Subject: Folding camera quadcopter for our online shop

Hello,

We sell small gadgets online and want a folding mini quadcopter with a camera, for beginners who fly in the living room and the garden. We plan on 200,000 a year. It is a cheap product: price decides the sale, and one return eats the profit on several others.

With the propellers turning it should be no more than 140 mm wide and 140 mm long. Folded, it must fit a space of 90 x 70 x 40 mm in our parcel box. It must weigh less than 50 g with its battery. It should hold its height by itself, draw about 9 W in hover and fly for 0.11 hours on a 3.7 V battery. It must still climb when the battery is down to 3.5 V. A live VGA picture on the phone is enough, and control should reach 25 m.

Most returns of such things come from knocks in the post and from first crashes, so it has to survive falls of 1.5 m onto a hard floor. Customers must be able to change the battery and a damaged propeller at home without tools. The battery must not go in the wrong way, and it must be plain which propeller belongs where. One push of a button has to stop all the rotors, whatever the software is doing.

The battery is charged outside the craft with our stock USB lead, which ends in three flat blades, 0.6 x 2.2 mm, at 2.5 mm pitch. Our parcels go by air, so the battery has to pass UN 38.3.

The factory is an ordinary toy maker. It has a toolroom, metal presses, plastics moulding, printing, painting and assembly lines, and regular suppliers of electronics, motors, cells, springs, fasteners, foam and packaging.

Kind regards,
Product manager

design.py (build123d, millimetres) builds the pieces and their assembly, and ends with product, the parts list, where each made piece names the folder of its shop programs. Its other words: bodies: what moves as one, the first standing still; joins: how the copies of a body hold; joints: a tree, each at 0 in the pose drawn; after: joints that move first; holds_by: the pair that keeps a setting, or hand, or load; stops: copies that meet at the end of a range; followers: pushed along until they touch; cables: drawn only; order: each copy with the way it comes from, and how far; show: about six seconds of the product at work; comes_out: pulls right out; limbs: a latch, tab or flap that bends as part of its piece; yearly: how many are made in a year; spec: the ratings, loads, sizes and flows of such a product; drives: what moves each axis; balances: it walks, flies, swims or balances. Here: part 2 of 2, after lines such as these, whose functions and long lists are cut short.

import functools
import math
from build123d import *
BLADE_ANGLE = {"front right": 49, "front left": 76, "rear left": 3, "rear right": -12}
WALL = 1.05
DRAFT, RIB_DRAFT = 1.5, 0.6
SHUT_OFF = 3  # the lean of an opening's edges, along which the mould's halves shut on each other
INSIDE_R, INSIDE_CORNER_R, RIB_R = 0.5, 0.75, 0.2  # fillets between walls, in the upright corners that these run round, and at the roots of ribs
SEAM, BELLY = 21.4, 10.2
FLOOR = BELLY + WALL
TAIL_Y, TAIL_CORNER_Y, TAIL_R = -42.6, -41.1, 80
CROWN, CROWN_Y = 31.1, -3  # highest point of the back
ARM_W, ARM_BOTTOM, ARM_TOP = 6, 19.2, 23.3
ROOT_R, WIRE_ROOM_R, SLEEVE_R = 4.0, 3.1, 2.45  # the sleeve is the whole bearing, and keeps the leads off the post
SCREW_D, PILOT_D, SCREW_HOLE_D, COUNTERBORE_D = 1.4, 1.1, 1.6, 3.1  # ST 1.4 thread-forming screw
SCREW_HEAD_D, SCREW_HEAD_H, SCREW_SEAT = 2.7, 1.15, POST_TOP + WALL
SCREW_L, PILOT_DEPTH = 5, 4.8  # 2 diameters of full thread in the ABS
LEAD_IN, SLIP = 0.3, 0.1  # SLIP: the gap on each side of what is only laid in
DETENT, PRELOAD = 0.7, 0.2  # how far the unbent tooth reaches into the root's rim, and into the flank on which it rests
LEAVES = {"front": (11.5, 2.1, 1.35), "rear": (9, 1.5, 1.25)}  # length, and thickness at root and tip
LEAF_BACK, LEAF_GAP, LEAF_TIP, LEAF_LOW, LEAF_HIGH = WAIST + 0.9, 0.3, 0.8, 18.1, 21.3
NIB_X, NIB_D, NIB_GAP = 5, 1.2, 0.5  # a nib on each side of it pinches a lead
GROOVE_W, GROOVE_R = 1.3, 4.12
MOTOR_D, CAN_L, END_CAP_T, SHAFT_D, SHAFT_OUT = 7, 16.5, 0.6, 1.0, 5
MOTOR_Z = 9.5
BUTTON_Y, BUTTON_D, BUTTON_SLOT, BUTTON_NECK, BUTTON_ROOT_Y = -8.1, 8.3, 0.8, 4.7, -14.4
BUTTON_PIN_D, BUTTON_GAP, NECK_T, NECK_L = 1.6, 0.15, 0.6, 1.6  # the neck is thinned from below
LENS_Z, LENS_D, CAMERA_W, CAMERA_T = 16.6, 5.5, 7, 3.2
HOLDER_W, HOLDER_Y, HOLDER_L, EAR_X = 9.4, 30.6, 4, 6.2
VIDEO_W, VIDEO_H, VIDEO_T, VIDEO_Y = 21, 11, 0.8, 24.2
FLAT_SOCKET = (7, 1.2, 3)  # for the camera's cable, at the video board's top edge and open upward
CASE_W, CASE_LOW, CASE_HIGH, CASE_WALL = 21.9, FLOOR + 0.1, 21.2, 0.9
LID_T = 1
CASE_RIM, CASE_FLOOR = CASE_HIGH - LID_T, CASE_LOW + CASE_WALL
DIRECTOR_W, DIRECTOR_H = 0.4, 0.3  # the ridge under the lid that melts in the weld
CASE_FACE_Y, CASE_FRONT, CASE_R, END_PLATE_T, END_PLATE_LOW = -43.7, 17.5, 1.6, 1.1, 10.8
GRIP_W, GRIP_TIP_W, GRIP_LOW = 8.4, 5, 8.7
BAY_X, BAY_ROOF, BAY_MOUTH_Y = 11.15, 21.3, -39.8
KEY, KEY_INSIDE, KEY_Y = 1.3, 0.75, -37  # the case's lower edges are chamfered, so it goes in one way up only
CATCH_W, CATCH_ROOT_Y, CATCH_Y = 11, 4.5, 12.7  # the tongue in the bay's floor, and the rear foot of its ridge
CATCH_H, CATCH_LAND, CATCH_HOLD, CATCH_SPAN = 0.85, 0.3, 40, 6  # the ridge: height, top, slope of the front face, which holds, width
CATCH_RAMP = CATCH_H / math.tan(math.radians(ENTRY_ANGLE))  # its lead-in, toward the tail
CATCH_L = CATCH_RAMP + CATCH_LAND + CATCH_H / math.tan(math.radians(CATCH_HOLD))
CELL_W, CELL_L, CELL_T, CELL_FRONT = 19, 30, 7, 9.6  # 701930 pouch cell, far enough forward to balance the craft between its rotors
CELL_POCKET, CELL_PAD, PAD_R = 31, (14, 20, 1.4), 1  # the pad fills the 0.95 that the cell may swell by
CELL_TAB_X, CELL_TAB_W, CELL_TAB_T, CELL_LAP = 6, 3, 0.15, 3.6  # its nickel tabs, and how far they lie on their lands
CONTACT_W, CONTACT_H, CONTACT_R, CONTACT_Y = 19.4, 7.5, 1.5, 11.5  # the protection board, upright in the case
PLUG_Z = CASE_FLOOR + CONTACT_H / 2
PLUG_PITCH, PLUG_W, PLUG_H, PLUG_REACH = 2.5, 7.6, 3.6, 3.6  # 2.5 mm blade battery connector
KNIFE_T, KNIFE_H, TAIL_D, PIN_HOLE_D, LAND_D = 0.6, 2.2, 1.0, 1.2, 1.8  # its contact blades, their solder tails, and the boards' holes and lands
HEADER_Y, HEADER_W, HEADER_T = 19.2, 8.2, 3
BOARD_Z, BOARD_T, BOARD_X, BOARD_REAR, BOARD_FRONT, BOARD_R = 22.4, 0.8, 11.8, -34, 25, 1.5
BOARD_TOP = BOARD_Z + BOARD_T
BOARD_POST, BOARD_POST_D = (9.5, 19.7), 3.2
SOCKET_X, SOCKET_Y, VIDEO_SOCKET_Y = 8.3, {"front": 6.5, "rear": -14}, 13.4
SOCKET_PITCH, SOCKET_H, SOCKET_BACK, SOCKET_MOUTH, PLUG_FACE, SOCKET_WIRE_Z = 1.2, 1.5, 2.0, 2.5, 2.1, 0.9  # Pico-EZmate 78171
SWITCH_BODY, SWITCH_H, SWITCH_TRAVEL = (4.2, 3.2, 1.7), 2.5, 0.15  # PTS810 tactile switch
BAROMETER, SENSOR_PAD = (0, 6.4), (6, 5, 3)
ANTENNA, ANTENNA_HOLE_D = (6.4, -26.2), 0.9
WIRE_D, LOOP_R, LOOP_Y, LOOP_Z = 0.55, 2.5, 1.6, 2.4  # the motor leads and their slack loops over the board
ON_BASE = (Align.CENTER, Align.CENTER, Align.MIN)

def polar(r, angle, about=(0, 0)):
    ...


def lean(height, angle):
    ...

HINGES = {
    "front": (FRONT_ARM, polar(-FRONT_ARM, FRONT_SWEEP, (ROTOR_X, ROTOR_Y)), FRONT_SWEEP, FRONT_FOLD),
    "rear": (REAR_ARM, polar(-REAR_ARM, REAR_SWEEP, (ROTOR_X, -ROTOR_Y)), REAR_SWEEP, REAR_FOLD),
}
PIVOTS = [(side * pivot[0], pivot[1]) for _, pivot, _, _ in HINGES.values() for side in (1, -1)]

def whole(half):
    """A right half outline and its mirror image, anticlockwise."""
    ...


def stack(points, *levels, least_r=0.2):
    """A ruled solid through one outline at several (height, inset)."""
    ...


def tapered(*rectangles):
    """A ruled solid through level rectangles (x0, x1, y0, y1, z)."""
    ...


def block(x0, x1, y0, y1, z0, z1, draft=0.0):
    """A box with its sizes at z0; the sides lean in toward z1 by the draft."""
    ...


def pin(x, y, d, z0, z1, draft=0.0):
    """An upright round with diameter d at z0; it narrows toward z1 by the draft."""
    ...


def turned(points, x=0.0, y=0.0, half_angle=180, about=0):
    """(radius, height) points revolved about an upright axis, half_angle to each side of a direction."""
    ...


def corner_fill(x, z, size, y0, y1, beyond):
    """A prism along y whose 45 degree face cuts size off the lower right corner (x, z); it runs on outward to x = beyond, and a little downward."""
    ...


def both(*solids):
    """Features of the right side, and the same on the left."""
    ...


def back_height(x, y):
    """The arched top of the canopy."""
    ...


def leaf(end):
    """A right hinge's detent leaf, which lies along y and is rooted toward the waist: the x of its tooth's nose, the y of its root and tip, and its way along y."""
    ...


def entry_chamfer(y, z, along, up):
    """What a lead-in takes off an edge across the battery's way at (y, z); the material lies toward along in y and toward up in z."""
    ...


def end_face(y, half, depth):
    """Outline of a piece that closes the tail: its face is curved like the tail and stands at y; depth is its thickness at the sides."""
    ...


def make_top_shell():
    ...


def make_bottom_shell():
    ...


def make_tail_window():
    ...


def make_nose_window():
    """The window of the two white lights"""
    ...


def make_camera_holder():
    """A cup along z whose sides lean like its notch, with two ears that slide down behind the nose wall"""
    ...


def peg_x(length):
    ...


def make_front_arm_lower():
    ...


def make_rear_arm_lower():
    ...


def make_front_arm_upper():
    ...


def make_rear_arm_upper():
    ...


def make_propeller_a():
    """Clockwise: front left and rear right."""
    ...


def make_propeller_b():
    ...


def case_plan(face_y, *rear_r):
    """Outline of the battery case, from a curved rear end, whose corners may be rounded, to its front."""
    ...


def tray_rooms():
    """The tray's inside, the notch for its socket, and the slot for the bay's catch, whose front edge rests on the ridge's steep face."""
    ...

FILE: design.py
def make_battery_tray():
    with BuildPart() as tray:
        # End plate, cut away each side of the finger tab
        add(stack(whole(end_face(CASE_FACE_Y, CASE_W / 2 + 0.1, END_PLATE_T)), (GRIP_LOW - 0.5, lean(CASE_RIM - GRIP_LOW + 0.5, RIB_DRAFT)), (CASE_RIM, 0), (CASE_HIGH, lean(LID_T, DRAFT))))
        with BuildSketch(Plane.XZ.offset(-CASE_FACE_Y + 1)) as under:
            tab = [(GRIP_W / 2, END_PLATE_LOW), (GRIP_TIP_W / 2, GRIP_LOW), (-GRIP_TIP_W / 2, GRIP_LOW), (-GRIP_W / 2, END_PLATE_LOW)]
            Polygon((-CASE_W, END_PLATE_LOW), (-CASE_W, 0), (CASE_W, 0), (CASE_W, END_PLATE_LOW), *tab, align=None)
            fillet([v for v in under.vertices() if abs(v.X) < GRIP_W], 1.4)
        extrude(amount=-5, mode=Mode.SUBTRACT)
        # Tub
        add(stack(case_plan(CASE_FACE_Y + 0.5), (CASE_LOW, lean(CASE_RIM - CASE_LOW, RIB_DRAFT)), (CASE_RIM, 0)))
        add(tray_rooms(), mode=Mode.SUBTRACT)
        add(both(corner_fill(CASE_W / 2 - CASE_WALL - 0.05, CASE_FLOOR, KEY_INSIDE, CASE_FACE_Y + 1.7, CASE_FRONT - 1, CASE_W / 2 - 0.5)))
        add(both(corner_fill(CASE_W / 2, CASE_LOW, KEY, BAY_MOUTH_Y, CASE_FRONT + 1, CASE_W)), mode=Mode.SUBTRACT)
        add(entry_chamfer(CASE_FRONT, CASE_LOW, -1, 1), mode=Mode.SUBTRACT)
        # A wall behind the cell, a guard between its tabs, and the slot for the protection board
        foot, front, side = CASE_FLOOR - 0.1, CELL_FRONT + 0.2, CASE_W / 2 - 0.6
        back, guard = front - CELL_POCKET, CELL_TAB_X - CELL_TAB_W / 2 - 0.5
        add(block(-side, side, back - WALL - 0.1, back, foot, PLUG_Z + 1, RIB_DRAFT))
        fillet(tray.edges(Select.NEW), INSIDE_R)
        ribs = [block(CONTACT_W / 2 - 0.9, side, y, y + way * WALL, foot, PLUG_Z + 2, RIB_DRAFT) for y, way in ((CONTACT_Y - SLIP, -1), (CONTACT_Y + BOARD_T + SLIP, 1))]
        for rib in block(-guard, guard, front, front + WALL + 0.1, foot, PLUG_Z + 2, RIB_DRAFT), *both(*ribs):
            add(rib)
            fillet(tray.edges(Select.NEW), RIB_R)
    return tray.part


def director(a, b):
    """The sharp ridge under the lid, from a to b, in which the ultrasonic weld starts. It is drawn as moulded, and melts into the tray's rim."""
    run, start = Vector(b) - Vector(a), Vector(*a, CASE_RIM)
    across = Vector(-run.Y, run.X).normalized() * (DIRECTOR_W / 2)
    return Solid.extrude(Face(Wire.make_polygon([start - across, start + across, start - Vector(0, 0, DIRECTOR_H)])), run)


def make_battery_lid():
    """Lips behind and ahead of the cell locate it, and a tongue closes the socket's notch"""
    lip, tongue = CASE_W / 2 - CASE_WALL - SLIP, PLUG_W / 2 + lean(PLUG_H + 2 * SLIP, SHUT_OFF)
    with BuildPart() as lid:
        add(stack(case_plan(CASE_FACE_Y + END_PLATE_T + 0.15), (CASE_RIM, 0), (CASE_HIGH - LEAD_IN, lean(LID_T - LEAD_IN, DRAFT)), (CASE_HIGH, LEAD_IN)))
        for y0, y1 in (BAY_MOUTH_Y, CELL_FRONT - CELL_POCKET - 2), (CONTACT_Y + 2.3, CASE_FRONT - 1.7):
            add(both(block(lip - WALL, lip, y0, y1, CASE_RIM, CASE_RIM - 0.8, 3)))
        add(block(-tongue, tongue, CASE_FRONT - WALL - 0.1, CASE_FRONT - 0.05, CASE_RIM, PLUG_Z + PLUG_H / 2 + 0.1, DRAFT))
        x, y = (CASE_W - CASE_WALL) / 2, CASE_FRONT - CASE_WALL / 2
        add(both(director((x, BAY_MOUTH_Y), (x, y - 1.2)), director((PLUG_W / 2 + 0.5, y), (x - 1.2, y))))
    return lid.part


def make_cell():
    """Its tabs are soldered while they are straight, with the protection board lying flat ahead of the cell; then they are folded as drawn"""
    gap, middle, land = CONTACT_Y - CELL_FRONT, CELL_T / 2, PLUG_Z - CASE_FLOOR
    with BuildPart() as cell:
        Box(CELL_W, CELL_L, CELL_T, align=(Align.CENTER, Align.MAX, Align.MIN))
        fillet(cell.edges().filter_by(Axis.Y), 1.2)
        for side in (1, -1):
            with BuildSketch(Plane.YZ.offset(side * CELL_TAB_X)):
                with BuildLine():
                    FilletPolyline((-0.3, middle), (gap / 3, middle), (gap / 3, 0.7), (gap - CELL_TAB_T / 2, 0.7), (gap - CELL_TAB_T / 2, land + CELL_LAP / 2), radius=0.5)
                    offset(amount=CELL_TAB_T / 2)
                make_face()
            extrude(amount=CELL_TAB_W / 2, both=True)
    return cell.part


def make_cell_pad():
    with BuildPart() as pad:
        with BuildSketch():
            RectangleRounded(*CELL_PAD[:2], PAD_R)
        extrude(amount=CELL_PAD[2])
    return pad.part


def make_protection_board():
    with BuildPart() as board:
        with BuildSketch():
            RectangleRounded(CONTACT_W, CONTACT_H, CONTACT_R)
            with GridLocations(PLUG_PITCH, 0, 3, 1):
                Circle(PIN_HOLE_D / 2, mode=Mode.SUBTRACT)
        extrude(amount=BOARD_T)
    return board.part


def make_battery_socket():
    """It stands on the protection board, and its three tails go through it."""
    length = CASE_FRONT - 0.1 - CONTACT_Y - BOARD_T
    with BuildPart() as socket:
        Box(PLUG_W, PLUG_H, length, align=ON_BASE)
        for k in (-1, 0, 1):
            add(pin(k * PLUG_PITCH, 0, TAIL_D, 0, -BOARD_T - 0.3))
            slot = [(0, 0.8), (0, length - 0.4), (LEAD_IN, length)]
            add(tapered(*((k * PLUG_PITCH - KNIFE_T / 2 - flare, k * PLUG_PITCH + KNIFE_T / 2 + flare, -KNIFE_H / 2 - 0.1 - flare, KNIFE_H / 2 + 0.1 + flare, z) for flare, z in slot)), mode=Mode.SUBTRACT)
    return socket.part


def make_battery_header():
    """It hangs under the flight board, and its three blades point into the bay."""
    drop = BOARD_Z - PLUG_Z
    with BuildPart() as header:
        Box(HEADER_W, HEADER_T, drop + PLUG_H / 2, align=(Align.CENTER, Align.CENTER, Align.MAX))
        with BuildSketch(Plane.XZ.offset(HEADER_T / 2)):
            with Locations((0, -drop)), GridLocations(PLUG_PITCH, 0, 3, 1):
                Rectangle(KNIFE_T, KNIFE_H)
        extrude(amount=PLUG_REACH)
        chamfer(header.edges().filter_by(Axis.X).group_by(Axis.Y)[0], 0.5)
        add([pin(k * PLUG_PITCH, 0, TAIL_D, 0, BOARD_T + 0.6) for k in (-1, 0, 1)])
    return header.part


# ---------------------------------------------------------------- Electrics and bought parts
def make_flight_board():
    with BuildPart() as board:
        with BuildSketch():
            with Locations((0, (BOARD_REAR + BOARD_FRONT) / 2)):
                RectangleRounded(2 * BOARD_X, BOARD_FRONT - BOARD_REAR, BOARD_R)
            with Locations((0, BOARD_POST[1])), GridLocations(2 * BOARD_POST[0], 0, 2, 1):
                Circle(SCREW_HOLE_D / 2, mode=Mode.SUBTRACT)
            with Locations((0, HEADER_Y)), GridLocations(PLUG_PITCH, 0, 3, 1):
                Circle(PIN_HOLE_D / 2, mode=Mode.SUBTRACT)
            with Locations(ANTENNA):
                Circle(ANTENNA_HOLE_D / 2, mode=Mode.SUBTRACT)
        extrude(amount=BOARD_T)
    return board.part


def make_sensor_pad():
    """Open-cell foam that keeps draught and light off the pressure sensor. It is stuck on by its rim and arches over the sensor; drawn flat"""
    with BuildPart() as pad:
        with BuildSketch():
            RectangleRounded(*SENSOR_PAD[:2], PAD_R)
        extrude(amount=SENSOR_PAD[2])
    return pad.part


def plug_body(poles, play=0.0):
    """Outline of a Pico-EZmate plug, whose leads leave toward -y; the nose on one side keys it."""
    half = poles * SOCKET_PITCH / 2 + 0.3 + play
    return [block(-half, half, -PLUG_FACE - play, 0.7 + play, 0.3, SOCKET_H), block(0, half, 0, 1.3 + play, 0.3, SOCKET_H)]


def lead_socket(poles):
    half = poles * SOCKET_PITCH / 2 + 0.9
    with BuildPart() as socket:
        add(block(-half, half, -SOCKET_MOUTH, SOCKET_BACK, 0, SOCKET_H))
        add(plug_body(poles, -0.01), mode=Mode.SUBTRACT)
        add([block(x - 0.35, x + 0.35, -SOCKET_MOUTH, 0, SOCKET_WIRE_Z - 0.35, SOCKET_H) for x in ((k - (poles - 1) / 2) * SOCKET_PITCH for k in range(poles))], mode=Mode.SUBTRACT)
    return socket.part


def lead_plug(poles):
    with BuildPart() as plug:
        add(plug_body(poles))
    return plug.part


def make_motor_socket():
    return lead_socket(2)


def make_motor_plug():
    return lead_plug(2)


def make_video_socket():
    return lead_socket(4)


def make_video_plug():
    return lead_plug(4)


def make_switch_body():
    roof = SWITCH_BODY[2] - 0.3
    with BuildPart() as body:
        Box(*SWITCH_BODY, align=ON_BASE)
        add([pin(0, 0, 2.8, roof - 0.5 - SWITCH_TRAVEL, roof), pin(0, 0, 2.3, roof, SWITCH_H)], mode=Mode.SUBTRACT)
    return body.part


def make_switch_plunger():
    roof = SWITCH_BODY[2] - 0.3
    with BuildPart() as plunger:
        add([pin(0, 0, 2.7, roof - 0.5, roof), pin(0, 0, 2.2, roof, SWITCH_H)])
    return plunger.part


def make_camera():
    """Sensor block and lens barrel, along z from the holder's back."""
    front = HOLDER_L - WALL
    with BuildPart() as camera:
        add(block(-CAMERA_W / 2, CAMERA_W / 2, -CAMERA_W / 2, CAMERA_W / 2, front - CAMERA_T, front))
        add(turned([(0, front), (LENS_D / 2, front), (LENS_D / 2, HOLDER_L + 0.2), (1.9, HOLDER_L + 0.2), (0.9, HOLDER_L - 0.4), (0, HOLDER_L - 0.2)]))
    return camera.part


def make_video_board():
    """The Wi-Fi module stands upright: its chip and crystal behind, the camera cable's socket in front."""
    wide, deep, high = FLAT_SOCKET
    with BuildPart() as module:
        add(block(-VIDEO_W / 2, VIDEO_W / 2, 0, VIDEO_T, 0, VIDEO_H))
        add([block(-4, 4, -0.9, 0, 1.5, 9.5), block(5, 7.5, -0.8, 0, 4, 7.2), block(-8.4, -5, -1.2, 0, 3, 8)])
        add(block(-wide / 2, wide / 2, VIDEO_T, VIDEO_T + deep, VIDEO_H - 0.5 - high, VIDEO_H - 0.5))
    return module.part


def make_motor_can():
    """Steel can with the tube magnet and two sintered bushes, along z from the end cap's underside."""
    top, bush = END_CAP_T + CAN_L, SHAFT_D / 2 + 0.02
    with BuildPart() as can:
        add(turned([(3.15, END_CAP_T), (MOTOR_D / 2, END_CAP_T), (MOTOR_D / 2, top - 0.3), (MOTOR_D / 2 - 0.3, top), (bush, top), (bush, top - 2), (1, top - 2), (1, 6), (bush, 6),
                    (bush, 4.2), (2.45, 4.2), (2.45, top - 2.5), (1.3, top - 2.5), (1.3, top - 0.4), (3.15, top - 0.4)]))
    return can.part


def make_motor_end_cap():
    """It carries the two brushes and takes the shaft's thrust."""
    with BuildPart() as cap:
        add(turned([(0, 0), (MOTOR_D / 2, 0), (MOTOR_D / 2, END_CAP_T), (3.15, END_CAP_T), (3.15, 2.3), (2.4, 2.3), (2.4, END_CAP_T), (0, END_CAP_T)]))
        add([block(side * 0.92, side * 1.1, -side * 0.6, side * 2.5, 1.4, 2.1) for side in (1, -1)])
    return cap.part


def make_motor_armature():
    """Shaft, commutator and the hollow winding."""
    top, shaft = END_CAP_T + CAN_L, SHAFT_D / 2
    with BuildPart() as armature:
        add(turned([(0, END_CAP_T), (shaft, END_CAP_T + 0.2), (shaft, 1), (0.9, 1), (0.9, 2.9), (2.95, 2.9), (2.95, top - 1.5), (2.6, top - 1.5), (2.6, 3.9), (shaft, 3.9),
                    (shaft, top + SHAFT_OUT - 0.15), (shaft - 0.15, top + SHAFT_OUT), (0, top + SHAFT_OUT)]))
    return armature.part


def make_screw():
    with BuildPart() as screw:
        add(turned([(0, -SCREW_L), (0.15, -SCREW_L), (SCREW_D / 2, 1.1 - SCREW_L), (SCREW_D / 2, 0), (SCREW_HEAD_D / 2, 0), (SCREW_HEAD_D / 2, SCREW_HEAD_H), (0, SCREW_HEAD_H)]))
        fillet(screw.edges().filter_by(GeomType.CIRCLE).sort_by(Axis.Z)[-1], 0.7)
        with Locations((0, 0, 0.4)):
            Box(1.6, 0.35, 1, align=ON_BASE, mode=Mode.SUBTRACT)
            Box(0.35, 1.6, 1, align=ON_BASE, mode=Mode.SUBTRACT)
    return screw.part


# ---------------------------------------------------------------- Places
SIDES = {"left": -1, "right": 1}
CORNERS = [f"{end} {side}" for end in HINGES for side in SIDES]  # copies 1 to 4
CLOCKWISE, ANTICLOCKWISE = ("front left", "rear right"), ("front right", "rear left")


def corner_of(corner):
    end, side = corner.split()
    return end, SIDES[side]


def arm_place(corner):
    end, side = corner_of(corner)
    _, pivot, sweep, _ = HINGES[end]
    return Location((side * pivot[0], pivot[1], 0), sweep if side > 0 else 180 - sweep)


def motor_place(corner):
    return arm_place(corner) * Pos(HINGES[corner_of(corner)[0]][0], 0, MOTOR_Z)


def rotor_place(corner):
    return Location((*tuple(motor_place(corner).position)[:2], 0), BLADE_ANGLE[corner])


def socket_place(corner):
    end, side = corner_of(corner)
    return Location((side * SOCKET_X, SOCKET_Y[end], BOARD_TOP), 180 if end == "front" else 0)


FORWARD = Rot(-90, 0, 0)  # turns a piece's z toward the nose
CAMERA_PLACE = Pos(0, HOLDER_Y, LENS_Z) * FORWARD
CONTACT_PLACE = Pos(0, CONTACT_Y, PLUG_Z) * FORWARD
VIDEO_SOCKET_PLACE = Location((0, VIDEO_SOCKET_Y, BOARD_TOP), 180)
SWITCH_PLACE = Pos(0, BUTTON_Y, BOARD_TOP)

if __name__ == "__main__":
    front_lower, rear_lower = make_front_arm_lower(), make_rear_arm_lower()
    front_upper, rear_upper = make_front_arm_upper(), make_rear_arm_upper()
    propeller_a, propeller_b = make_propeller_a(), make_propeller_b()
    motor_can, motor_end_cap, motor_armature = make_motor_can(), make_motor_end_cap(), make_motor_armature()
    motor_socket, motor_plug, screw = make_motor_socket(), make_motor_plug(), make_screw()
    screw_seats = [*((side * BOARD_POST[0], BOARD_POST[1], BOARD_TOP) for side in SIDES.values()), *((x, y, SCREW_SEAT) for x, y in PIVOTS)]
    assembly = Compound(children=[
        Location() * make_bottom_shell(),  # Bottom shell-1
        Location() * make_top_shell(),  # Top shell-1
        Location() * make_tail_window(),  # Tail window-1
        Rot(0, 0, 180) * make_nose_window(),  # Nose window-1
        CAMERA_PLACE * make_camera_holder(),  # Camera holder-1
        CAMERA_PLACE * make_camera(),  # Camera-1
        Pos(0, VIDEO_Y, FLOOR) * make_video_board(),  # Video board-1
        Pos(0, 0, BOARD_Z) * make_flight_board(),  # Flight board-1
        Pos(0, HEADER_Y, BOARD_Z) * make_battery_header(),  # Battery header-1
        Pos(*BAROMETER, BOARD_TOP) * make_sensor_pad(),  # Sensor pad-1
        SWITCH_PLACE * make_switch_body(),  # Switch body-1
        SWITCH_PLACE * make_switch_plunger(),  # Switch plunger-1
        VIDEO_SOCKET_PLACE * make_video_socket(),  # Video socket-1
        VIDEO_SOCKET_PLACE * make_video_plug(),  # Video plug-1
        *[socket_place(corner) * motor_socket for corner in CORNERS],  # Motor socket
        *[socket_place(corner) * motor_plug for corner in CORNERS],  # Motor plug
        *[Pos(*seat) * screw for seat in screw_seats],  # Screw
        *[arm_place(corner) * front_lower for corner in CORNERS[:2]],  # Front arm lower
        *[arm_place(corner) * rear_lower for corner in CORNERS[2:]],  # Rear arm lower
        *[arm_place(corner) * front_upper for corner in CORNERS[:2]],  # Front arm upper
        *[arm_place(corner) * rear_upper for corner in CORNERS[2:]],  # Rear arm upper
        *[motor_place(corner) * motor_can for corner in CORNERS],  # Motor can
        *[motor_place(corner) * motor_end_cap for corner in CORNERS],  # Motor end cap
        *[motor_place(corner) * motor_armature for corner in CORNERS],  # Motor armature
        *[rotor_place(corner) * propeller_a for corner in CLOCKWISE],  # Propeller A
        *[rotor_place(corner) * propeller_b for corner in ANTICLOCKWISE],  # Propeller B
        Location() * make_battery_tray(),  # Battery tray-1
        Location() * make_battery_lid(),  # Battery lid-1
        Pos(0, CELL_FRONT, CASE_FLOOR) * make_cell(),  # Cell-1
        Pos(0, CELL_FRONT - CELL_L / 2, CASE_FLOOR + CELL_T) * make_cell_pad(),  # Cell pad-1
        CONTACT_PLACE * make_protection_board(),  # Protection board-1
        CONTACT_PLACE * Pos(0, 0, BOARD_T) * make_battery_socket(),  # Battery socket-1
    ])


# ---------------------------------------------------------------- The product
UP, DOWN, AHEAD, ASTERN = [0, 0, 1], [0, 0, -1], [0, 1, 0], [0, -1, 0]
MOTOR = "coreless DC motor 716, 7 x 16.5 mm, 3.7 V 1.2 A, 15000 rpm/V, 1.1 ohm, 1.0 mm shaft"
SWITCH = "tactile switch PTS810, 16 V 50 mA, 1.6 N"
BLACK = "#1b1c1f plastic"
# From a cell at 3.7 V, with 0.1 ohm in cell, protection, connector and tracks, a motor at full throttle takes 1.2 A and gives 0.7 mN m at 28,300 rpm.
# Its propeller then lifts 17 g: 69 g for a craft of 44 g, 83 g on a full cell and 64 g at 3.5 V. It hovers at 22,400 rpm and 70% throttle.
RATED_TORQUE, PEAK_TORQUE, ROTOR_RPM = 0.0007, 0.00185, 28300
BUTTON_SWING = math.degrees((BUTTON_GAP + SWITCH_TRAVEL) / (BUTTON_Y - BUTTON_ROOT_Y))
CATCH_SWING = math.degrees(CATCH_H / (CATCH_Y + CATCH_RAMP - CATCH_ROOT_Y))
BATTERY_TRAVEL = CASE_FRONT - TAIL_Y + 1
STOWED_BLADES = 20  # folded, the blades point so many degrees in from straight ahead


def copies(corner):
    """The copies that belong to one corner."""
    (end, side), k = corner_of(corner), CORNERS.index(corner) + 1
    hand, pair = ("A", CLOCKWISE) if corner in CLOCKWISE else ("B", ANTICLOCKWISE)
    return {**{half: f"{end.title()} arm {half}-{1 + (side > 0)}" for half in ("lower", "upper")},
            **{part: f"Motor {part}-{k}" for part in ("can", "end cap", "armature", "socket", "plug")},
            "propeller": f"Propeller {hand}-{pair.index(corner) + 1}"}


def swing(corner):
    end, side = corner_of(corner)
    return side * HINGES[end][3]


def stowed(corner):
    """The turn of a rotor that lays its blades along the body once its arm is folded."""
    return (corner_of(corner)[1] * STOWED_BLADES - swing(corner) - BLADE_ANGLE[corner] + 180) % 180 - 90


def folded(share):
    """All arms so far folded, with their blades kept along the body."""
    return {f"{corner} {joint}": value for corner in CORNERS for joint, value in (("fold", share * swing(corner)), ("rotor", stowed(corner) + (1 - share) * swing(corner)))}


def spot(place, point, way):
    """A point and a direction of a piece, in the product's frame."""
    at = (place * Pos(*point)).position
    return list(at), list(((place * Pos(Vector(point) + Vector(way))).position - at).normalized())


def motor_lead(corner, k):
    """One of a motor's leads (k = -1: plus, to pin 1; k = 1: minus): under the end cap, up the duct, along the beam, past the nib, round the sleeve, and to its plug in a loop that the fold draws out."""
    end, side = corner_of(corner)
    length, pivot, _, _ = HINGES[end]
    way, groove, level = math.copysign(1, pivot[1]), length - GROOVE_R + 0.3, SEAM + 0.4
    in_arm = [((length - 0.1, k * 0.7, MOTOR_Z), DOWN), ((length - 2, k * 0.45, MOTOR_Z - 1.9), (-1, -k * 0.1, 0)), ((groove, k * 0.3, MOTOR_Z), UP),
              ((groove, k * 0.3, SEAM - 1.8), UP), ((groove - 1.9, k * 0.5, SEAM + 0.1), (-1, k * 0.2, 0)), ((peg_x(length) + 1.5, k * 1.57, SEAM), (-1, 0, 0)),
              ((NIB_X, k * (ARM_W / 2 - WALL - NIB_GAP / 2), SEAM - 0.4), (-1, 0, 0)), ((2.9, k * 1.55, SEAM - 0.3), (-1, k * 0.05, 0.1)),
              *(((*polar((SLEEVE_R + WIRE_ROOM_R) / 2, k * angle), z), (*polar(1, k * (angle + 90)), 0)) for angle, z in ((44, SEAM), (90, level), (130, level))),
              ((-4, k * 0.6, level), (-1, -k * 0.3, 0))]
    beside = -k * side * way * SOCKET_PITCH / 2  # outward at the plug, and so toward the middle of the loop
    r, centre, high = LOOP_R - beside, (SOCKET_X + LOOP_R, pivot[1] + way * LOOP_Y), BOARD_TOP + LOOP_Z
    in_body = [((centre[0] + r, centre[1], BOARD_TOP + 0.8), (0, way, 0.3)), ((centre[0], centre[1] + way * r, high - 0.7), (-side, 0, 0.2)), ((centre[0] - r, centre[1], high), (0, -way, 0)),
               ((SOCKET_X + beside, SOCKET_Y[end] + way * 6.5, high), (0, -way, -0.15)), ((SOCKET_X + beside, SOCKET_Y[end] + way * PLUG_FACE, BOARD_TOP + SOCKET_WIRE_Z), (0, -way, 0))]
    colour = (("red", "blue") if corner in CLOCKWISE else ("white", "black"))[k > 0]
    return {"d": WIRE_D, "finish": f"{colour} plastic", "through": [*([f"{corner} arm", *spot(arm_place(corner), *p)] for p in in_arm),
                                                                   *(["frame", *spot(Location(), (side * x, y, z), heading)] for (x, y, z), heading in in_body)]}


def video_lead(k, colour):
    """One of the video board's four leads: from its pad beside the flat cable's socket, round the flight board's edge, to the plug."""
    x = (k - 1.5) * SOCKET_PITCH
    pad = x + math.copysign(FLAT_SOCKET[0] / 2, x)
    path = (((pad, VIDEO_Y + VIDEO_T, FLOOR + VIDEO_H - 2), AHEAD), (((x + pad) / 2, BOARD_FRONT + 2.6, BOARD_TOP + 0.3), (-x / 4, 0, 1)),
            ((x, BOARD_FRONT - 1, BOARD_TOP + 2.8), ASTERN), ((x, VIDEO_SOCKET_Y + PLUG_FACE, BOARD_TOP + SOCKET_WIRE_Z), ASTERN))
    return {"d": WIRE_D, "finish": f"{colour} plastic", "through": [["frame", *spot(Location(), *p)] for p in path]}


def camera_cable():
    """The flat cable, 24 mm long, hangs in a loop: it is plugged in on the bench, before camera and video board go in."""
    back, socket, top = HOLDER_Y + HOLDER_L - WALL - CAMERA_T, VIDEO_Y + VIDEO_T + FLAT_SOCKET[1] / 2, FLOOR + VIDEO_H - 0.5
    path = ((back, LENS_Z + 2, ASTERN), (back - 1, LENS_Z + 1, DOWN), (back - 1, FLOOR + 2, DOWN), (back - 2.1, FLOOR + 0.9, ASTERN), (socket + 1.6, FLOOR + 2, UP),
            (socket + 1.6, top + 0.4, UP), (socket + 0.8, top + 1.2, ASTERN), (socket, top, DOWN))
    return {"d": 0.2, "finish": "orange plastic", "through": [["frame", [0, y, z], way] for y, z, way in path]}


def detent(corner):
    end, side = corner_of(corner)
    nose, root, tip, way = leaf(end)
    xs, ys = sorted((side * (LEAF_BACK - 0.3), side * (nose + 0.05))), sorted((root + way * 0.02, tip + way * 0.3))
    return {"name": f"{corner} detent", "of": "Bottom shell-1", "box": [[xs[0], ys[0], LEAF_LOW - 0.1], [xs[1], ys[1], LEAF_HIGH + 0.05]],
            "at": [side * (LEAF_BACK + LEAVES[end][1] / 2), root, ARM_BOTTOM], "axis": [0, 0, side * way], "range": [0, math.degrees((DETENT + 0.07) / LEAVES[end][0])]}


def corner_steps(corner):
    c = copies(corner)
    return [{"group": f"{corner} arm", "steps": [{"put": [c["lower"]]}, {"put": [c["can"], c["end cap"], c["armature"]], "from": UP, "travel": 14}, {"put": [c["upper"]], "from": UP, "travel": 15}]},
            {"put": [f"@{corner} arm"], "from": UP, "travel": 26}]


def numbered(name, count):
    return [f"{name}-{k + 1}" for k in range(count)]


BATTERY = ["Battery tray-1", "Battery lid-1", "Cell-1", "Cell pad-1", "Protection board-1", "Battery socket-1"]

product = {
    "name": "Folding mini camera quadcopter",
    "yearly": 200000,
    "balances": True,
    "pieces": {
        "Bottom shell": {"folder": "bottom_shell", "material": "ABS", "finish": BLACK},

        "Top shell": {"folder": "top_shell", "material": "ABS", "finish": BLACK},  # a 4 mm orange dot is printed beside the front left and the rear right corner
        "Tail window": {"folder": "tail_window", "material": "PC", "finish": "#222725 plastic"},
        "Nose window": {"folder": "nose_window", "material": "PC", "finish": "clear"},
        "Camera holder": {"folder": "camera_holder", "material": "ABS", "finish": BLACK},
        "Front arm lower": {"folder": "front_arm_lower", "material": "ABS", "finish": BLACK},
        "Rear arm lower": {"folder": "rear_arm_lower", "material": "ABS", "finish": BLACK},
        "Front arm upper": {"folder": "front_arm_upper", "material": "ABS", "finish": BLACK},
        "Rear arm upper": {"folder": "rear_arm_upper", "material": "ABS", "finish": BLACK},
        "Propeller A": {"folder": "propeller_a", "material": "PA6", "finish": "orange plastic"},
        "Propeller B": {"folder": "propeller_b", "material": "PA6", "finish": BLACK},
        "Battery tray": {"folder": "battery_tray", "material": "ABS", "finish": BLACK},
        "Battery lid": {"folder": "battery_lid", "material": "ABS", "finish": BLACK},
        "Cell pad": {"folder": "cell_pad", "material": "foam", "finish": "dark grey foam"},
        "Sensor pad": {"folder": "sensor_pad", "material": "foam", "finish": "dark grey foam"},
        "Flight board": {"folder": "flight_board", "material": "FR4", "finish": "green plastic"},
        "Protection board": {"folder": "protection_board", "material": "FR4", "finish": "green plastic"},
        "Motor can": {"bought": MOTOR, "finish": "nickel", "material": "steel", "grams": 2.0},
        "Motor end cap": {"bought": MOTOR, "finish": "black plastic", "material": "PA6", "grams": 0.15},
        "Motor armature": {"bought": MOTOR, "finish": "copper", "material": "steel", "grams": 0.5},
        "Cell": {"bought": "lithium-polymer pouch cell 701930, 3.7 V 320 mAh 30C, with nickel tabs", "finish": "aluminium", "grams": 8},
        "Camera": {"bought": "camera module VGA 7 x 7 mm, 2.8 V 0.1 W, with flat cable", "finish": "black plastic", "grams": 0.4},
        "Video board": {"bought": "Wi-Fi video module 2.4 GHz, 3.7 V 0.9 W, with etched antenna", "finish": "blue plastic", "grams": 1.2},
        "Battery header": {"bought": "blade battery connector 2.5 mm, 3-pole, 10 A, right-angle header", "finish": "white plastic", "material": "PA6", "grams": 0.3},
        "Battery socket": {"bought": "blade battery connector 2.5 mm, 3-pole, 10 A, upright socket", "finish": "white plastic", "material": "PA6", "grams": 0.2},
        "Motor socket": {"bought": "Pico-EZmate 78171 socket, 2-pole, 3 A", "finish": "black plastic", "material": "PA6", "grams": 0.04},
        "Motor plug": {"bought": "Pico-EZmate 78172 keyed plug, 2-pole, 3 A", "finish": "white plastic", "material": "PA6", "grams": 0.02},
        "Video socket": {"bought": "Pico-EZmate 78171 socket, 4-pole, 2 A", "finish": "black plastic", "material": "PA6", "grams": 0.06},
        "Video plug": {"bought": "Pico-EZmate 78172 keyed plug, 4-pole, 2 A", "finish": "white plastic", "material": "PA6", "grams": 0.03},
        "Switch body": {"bought": SWITCH, "finish": "nickel", "grams": 0.05},
        "Switch plunger": {"bought": SWITCH, "finish": "black plastic", "grams": 0.01},
        "Screw": {"bought": f"TAPPING {SCREW_D}x{SCREW_L}", "finish": "nickel"},
    },
    "bodies": {
        "frame": ["Bottom shell-1"],
        **{f"{corner} arm": [copies(corner)[part] for part in ("lower", "upper", "can", "end cap")] for corner in CORNERS},
        **{f"{corner} propeller": [copies(corner)[part] for part in ("armature", "propeller")] for corner in CORNERS},
        "battery": BATTERY,
        "plunger": ["Switch plunger-1"],
    },
    "joins": [
        ["Tail window-1", "Top shell-1", "glue"],
        ["Nose window-1", "Top shell-1", "glue"],
        ["Camera-1", "Camera holder-1", "glue"],
        ["Sensor pad-1", "Flight board-1", "glue"],
        *([part, "Flight board-1", "solder"] for part in ("Battery header-1", "Switch body-1", "Video socket-1", *numbered("Motor socket", 4))),
        ["Video plug-1", "Video socket-1", "press"],
        *([c[a], c[b], how] for c in map(copies, CORNERS) for a, b, how in (("plug", "socket", "press"), ("can", "lower", "press"), ("upper", "lower", "press"), ("upper", "lower", "snap"), ("propeller", "armature", "press"))),
        ["Battery lid-1", "Battery tray-1", "weld"],  # by ultrasound, which melts the ridge under the lid
        ["Cell pad-1", "Cell-1", "glue"],  # self-adhesive; the lid squeezes it by a third
        ["Battery socket-1", "Protection board-1", "solder"],
        ["Cell-1", "Protection board-1", "solder"],
    ],
    "joints": [
        *({"name": f"{corner} fold", "type": "hinge", "on": "frame", "moves": f"{corner} arm", "at": list((arm_place(corner) * Pos(0, 0, SEAM)).position), "axis": UP,
           "range": sorted((0, swing(corner))), "after": {f"{corner} rotor": stowed(corner)}, "holds_by": [f"{corner} detent", copies(corner)["lower"]]} for corner in CORNERS),
        *({"name": f"{corner} rotor", "type": "hinge", "on": f"{corner} arm", "moves": f"{corner} propeller", "at": list((motor_place(corner) * Pos(0, 0, CAN_L)).position), "axis": UP} for corner in CORNERS),
        {"name": "battery slide", "type": "slide", "on": "frame", "moves": "battery", "at": [0, 0, PLUG_Z], "axis": ASTERN, "range": [0, BATTERY_TRAVEL], "comes_out": True,
         "holds_by": ["Bottom shell-1", "Battery tray-1"]},
        {"name": "switch", "type": "slide", "on": "frame", "moves": "plunger", "at": [0, BUTTON_Y, BOARD_TOP + 1], "axis": DOWN, "range": [0, SWITCH_TRAVEL]},
    ],
    "limbs": [
        *map(detent, CORNERS),
        {"name": "button", "of": "Top shell-1", "box": [[-BUTTON_D / 2 - 0.1, BUTTON_ROOT_Y, BOARD_TOP], [BUTTON_D / 2 + 0.1, BUTTON_Y + BUTTON_D / 2 + 0.1, CROWN + 1]],
         "at": [0, BUTTON_ROOT_Y, back_height(0, BUTTON_ROOT_Y) - WALL / 2], "axis": [-1, 0, 0], "range": [0, BUTTON_SWING]},
        {"name": "battery catch", "of": "Bottom shell-1", "box": [[-CATCH_W / 2 - 0.3, CATCH_ROOT_Y, BELLY - 0.3], [CATCH_W / 2 + 0.3, CATCH_Y + CATCH_L + 0.4, FLOOR + CATCH_H + 0.3]],
         "at": [0, CATCH_ROOT_Y, BELLY + WALL / 2], "axis": [-1, 0, 0], "range": [0, CATCH_SWING]},
    ],
    "followers": [
        *({"joint": f"{corner} detent", "between": [f"{corner} detent", copies(corner)["lower"]], "toward": -1} for corner in CORNERS),
        {"joint": "battery catch", "between": ["battery catch", "Battery tray-1"], "toward": -1},
        {"joint": "switch", "between": ["Switch plunger-1", "button"], "toward": -1},
    ],
    "stops": [
        *({"joint": f"{corner} fold", "at": at, "between": [copies(corner)["lower"], "Bottom shell-1"]} for corner in CORNERS for at in (0, swing(corner))),
        {"joint": "battery slide", "at": 0, "between": ["Battery tray-1", "Bottom shell-1"]},
        *({"joint": "switch", "at": at, "between": ["Switch plunger-1", "Switch body-1"]} for at in (0, SWITCH_TRAVEL)),
    ],
    "drives": [{"joint": f"{corner} rotor", "by": [copies(corner)["can"], copies(corner)["armature"]], "rated": RATED_TORQUE, "peak": PEAK_TORQUE, "speed": ROTOR_RPM * 6} for corner in CORNERS],
    # Rails
    #   VBAT 3.7 V: 2.4 A in hover, 5 A at full throttle (5.8 A on a full cell); four blocked rotors would take 9.7 A. The 320 mAh 30C cell (9.6 A) feeds it by its
    #     two tabs, the protection board (BQ29700, thermistor, two CSD16327Q3), which cuts at 7.5 to 9.2 A within 20 ms, and the 10 A battery connector
    #     (plus, thermistor, minus). Both boards' copper bears what it lets through. The battery is charged outside the craft, by the same connector.
    #   +3V0 3.0 V, 50 mA: the MIC5501 on the flight board, for controller, motion sensor, pressure sensor, radio and tail light.
    #   VCAM 3.7 V, 0.25 A: VBAT through an AO3401A, to the two nose lights, and by the four-wire lead (supply, ground, two serial lines) to the video board,
    #     which feeds the camera by the flat cable. The rotors' wash cools that board, so the controller switches it off after a minute at rest, at about 60 C.
    # Motors: each between VBAT and its own CSD17313Q2 (5 A) with a freewheel diode, by two leads and a keyed 3 A plug with VBAT on pin 1; 1.2 A rated, 3 A blocked.
    #   They have no brake and no encoder. The controller ramps the throttle, and stops all four when VBAT's sag and the motion sensor show one blocked.
    # Sensors and radio sit on the flight board; the radio's antenna is a 31 mm wire.
    # Stop: the button wakes the regulator and the controller holds it on. Every push also holds the controller in reset through a transistor, so that resistors
    #   turn all four gates off whatever its program does; after a second push it doesn't take hold again, and the regulator drops out.
    "cables": [
        *(motor_lead(corner, k) for corner in CORNERS for k in (1, -1)),
        *(video_lead(k, colour) for k, colour in enumerate(("red", "black", "yellow", "white"))),
        camera_cable(),
        {"d": WIRE_D, "finish": "grey plastic", "through": [["frame", [*ANTENNA, BOARD_TOP], UP], ["frame", [ANTENNA[0], ANTENNA[1] + 4, BOARD_TOP + 4], AHEAD], ["frame", [ANTENNA[0], ANTENNA[1] + 29, BOARD_TOP + 4], AHEAD]]},
    ],
    "order": [
        {"put": ["Bottom shell-1"]},
        {"group": "camera", "steps": [{"put": ["Camera holder-1"]}, {"put": ["Camera-1"], "from": ASTERN, "travel": 6}]},
        {"put": ["@camera", "Video board-1"], "from": UP, "travel": 14},  # already joined by the flat cable
        *(step for corner in CORNERS for step in corner_steps(corner)),
        {"group": "flight board", "steps": [
            {"put": ["Flight board-1"]},
            {"put": ["Switch body-1", "Switch plunger-1"], "from": UP, "travel": 4},
            {"put": ["Video socket-1", *numbered("Motor socket", 4)], "from": UP, "travel": 4},
            {"put": ["Battery header-1"], "from": DOWN, "travel": 4},
            {"put": ["Sensor pad-1"], "from": UP, "travel": 4}]},
        {"put": ["@flight board"], "from": UP, "travel": 20},
        {"put": numbered("Screw", 6)[:2], "from": UP, "travel": 8},
        {"put": ["Video plug-1", *numbered("Motor plug", 4)], "from": UP, "travel": 5},
        {"group": "canopy", "steps": [{"put": ["Top shell-1"]}, {"put": ["Tail window-1", "Nose window-1"], "from": DOWN, "travel": 8}]},
        {"put": ["@canopy"], "from": UP, "travel": 14},
        {"put": numbered("Screw", 6)[2:], "from": UP, "travel": 12},
        {"group": "battery", "steps": [
            {"put": ["Battery tray-1"]},
            {"group": "pack", "steps": [{"put": ["Protection board-1"]}, {"put": ["Battery socket-1"], "from": AHEAD, "travel": 4}, {"put": ["Cell-1"], "from": ASTERN, "travel": 4}]},
            {"put": ["@pack"], "from": UP, "travel": 10},
            {"put": ["Cell pad-1"], "from": UP, "travel": 4},
            {"put": ["Battery lid-1"], "from": UP, "travel": 5}]},
        {"put": ["@battery"], "from": ASTERN, "travel": BATTERY_TRAVEL + 2},
        {"put": [copies(corner)["propeller"] for corner in CORNERS], "from": UP, "travel": 8},
    ],
    "show": [
        {"move": folded(0), "seconds": 0.4},
        {"move": folded(1), "seconds": 1},
        {"move": folded(0), "seconds": 1},
        {"move": {"battery slide": 31}, "seconds": 0.5},
        {"move": {"battery slide": 0}, "seconds": 0.5},
        {"move": {"button": BUTTON_SWING}, "seconds": 0.2},
        {"move": {"button": 0}, "light": True, "seconds": 0.3},
        {"move": {f"{corner} rotor": -2160 if corner in CLOCKWISE else 2160 for corner in CORNERS}, "seconds": 2.5, "steady": True},
    ],
    "spec": {
        "grams": 41,
        "volts": 3.7,
        "watts": 9,
        "run_hours": 0.11,
    },
}
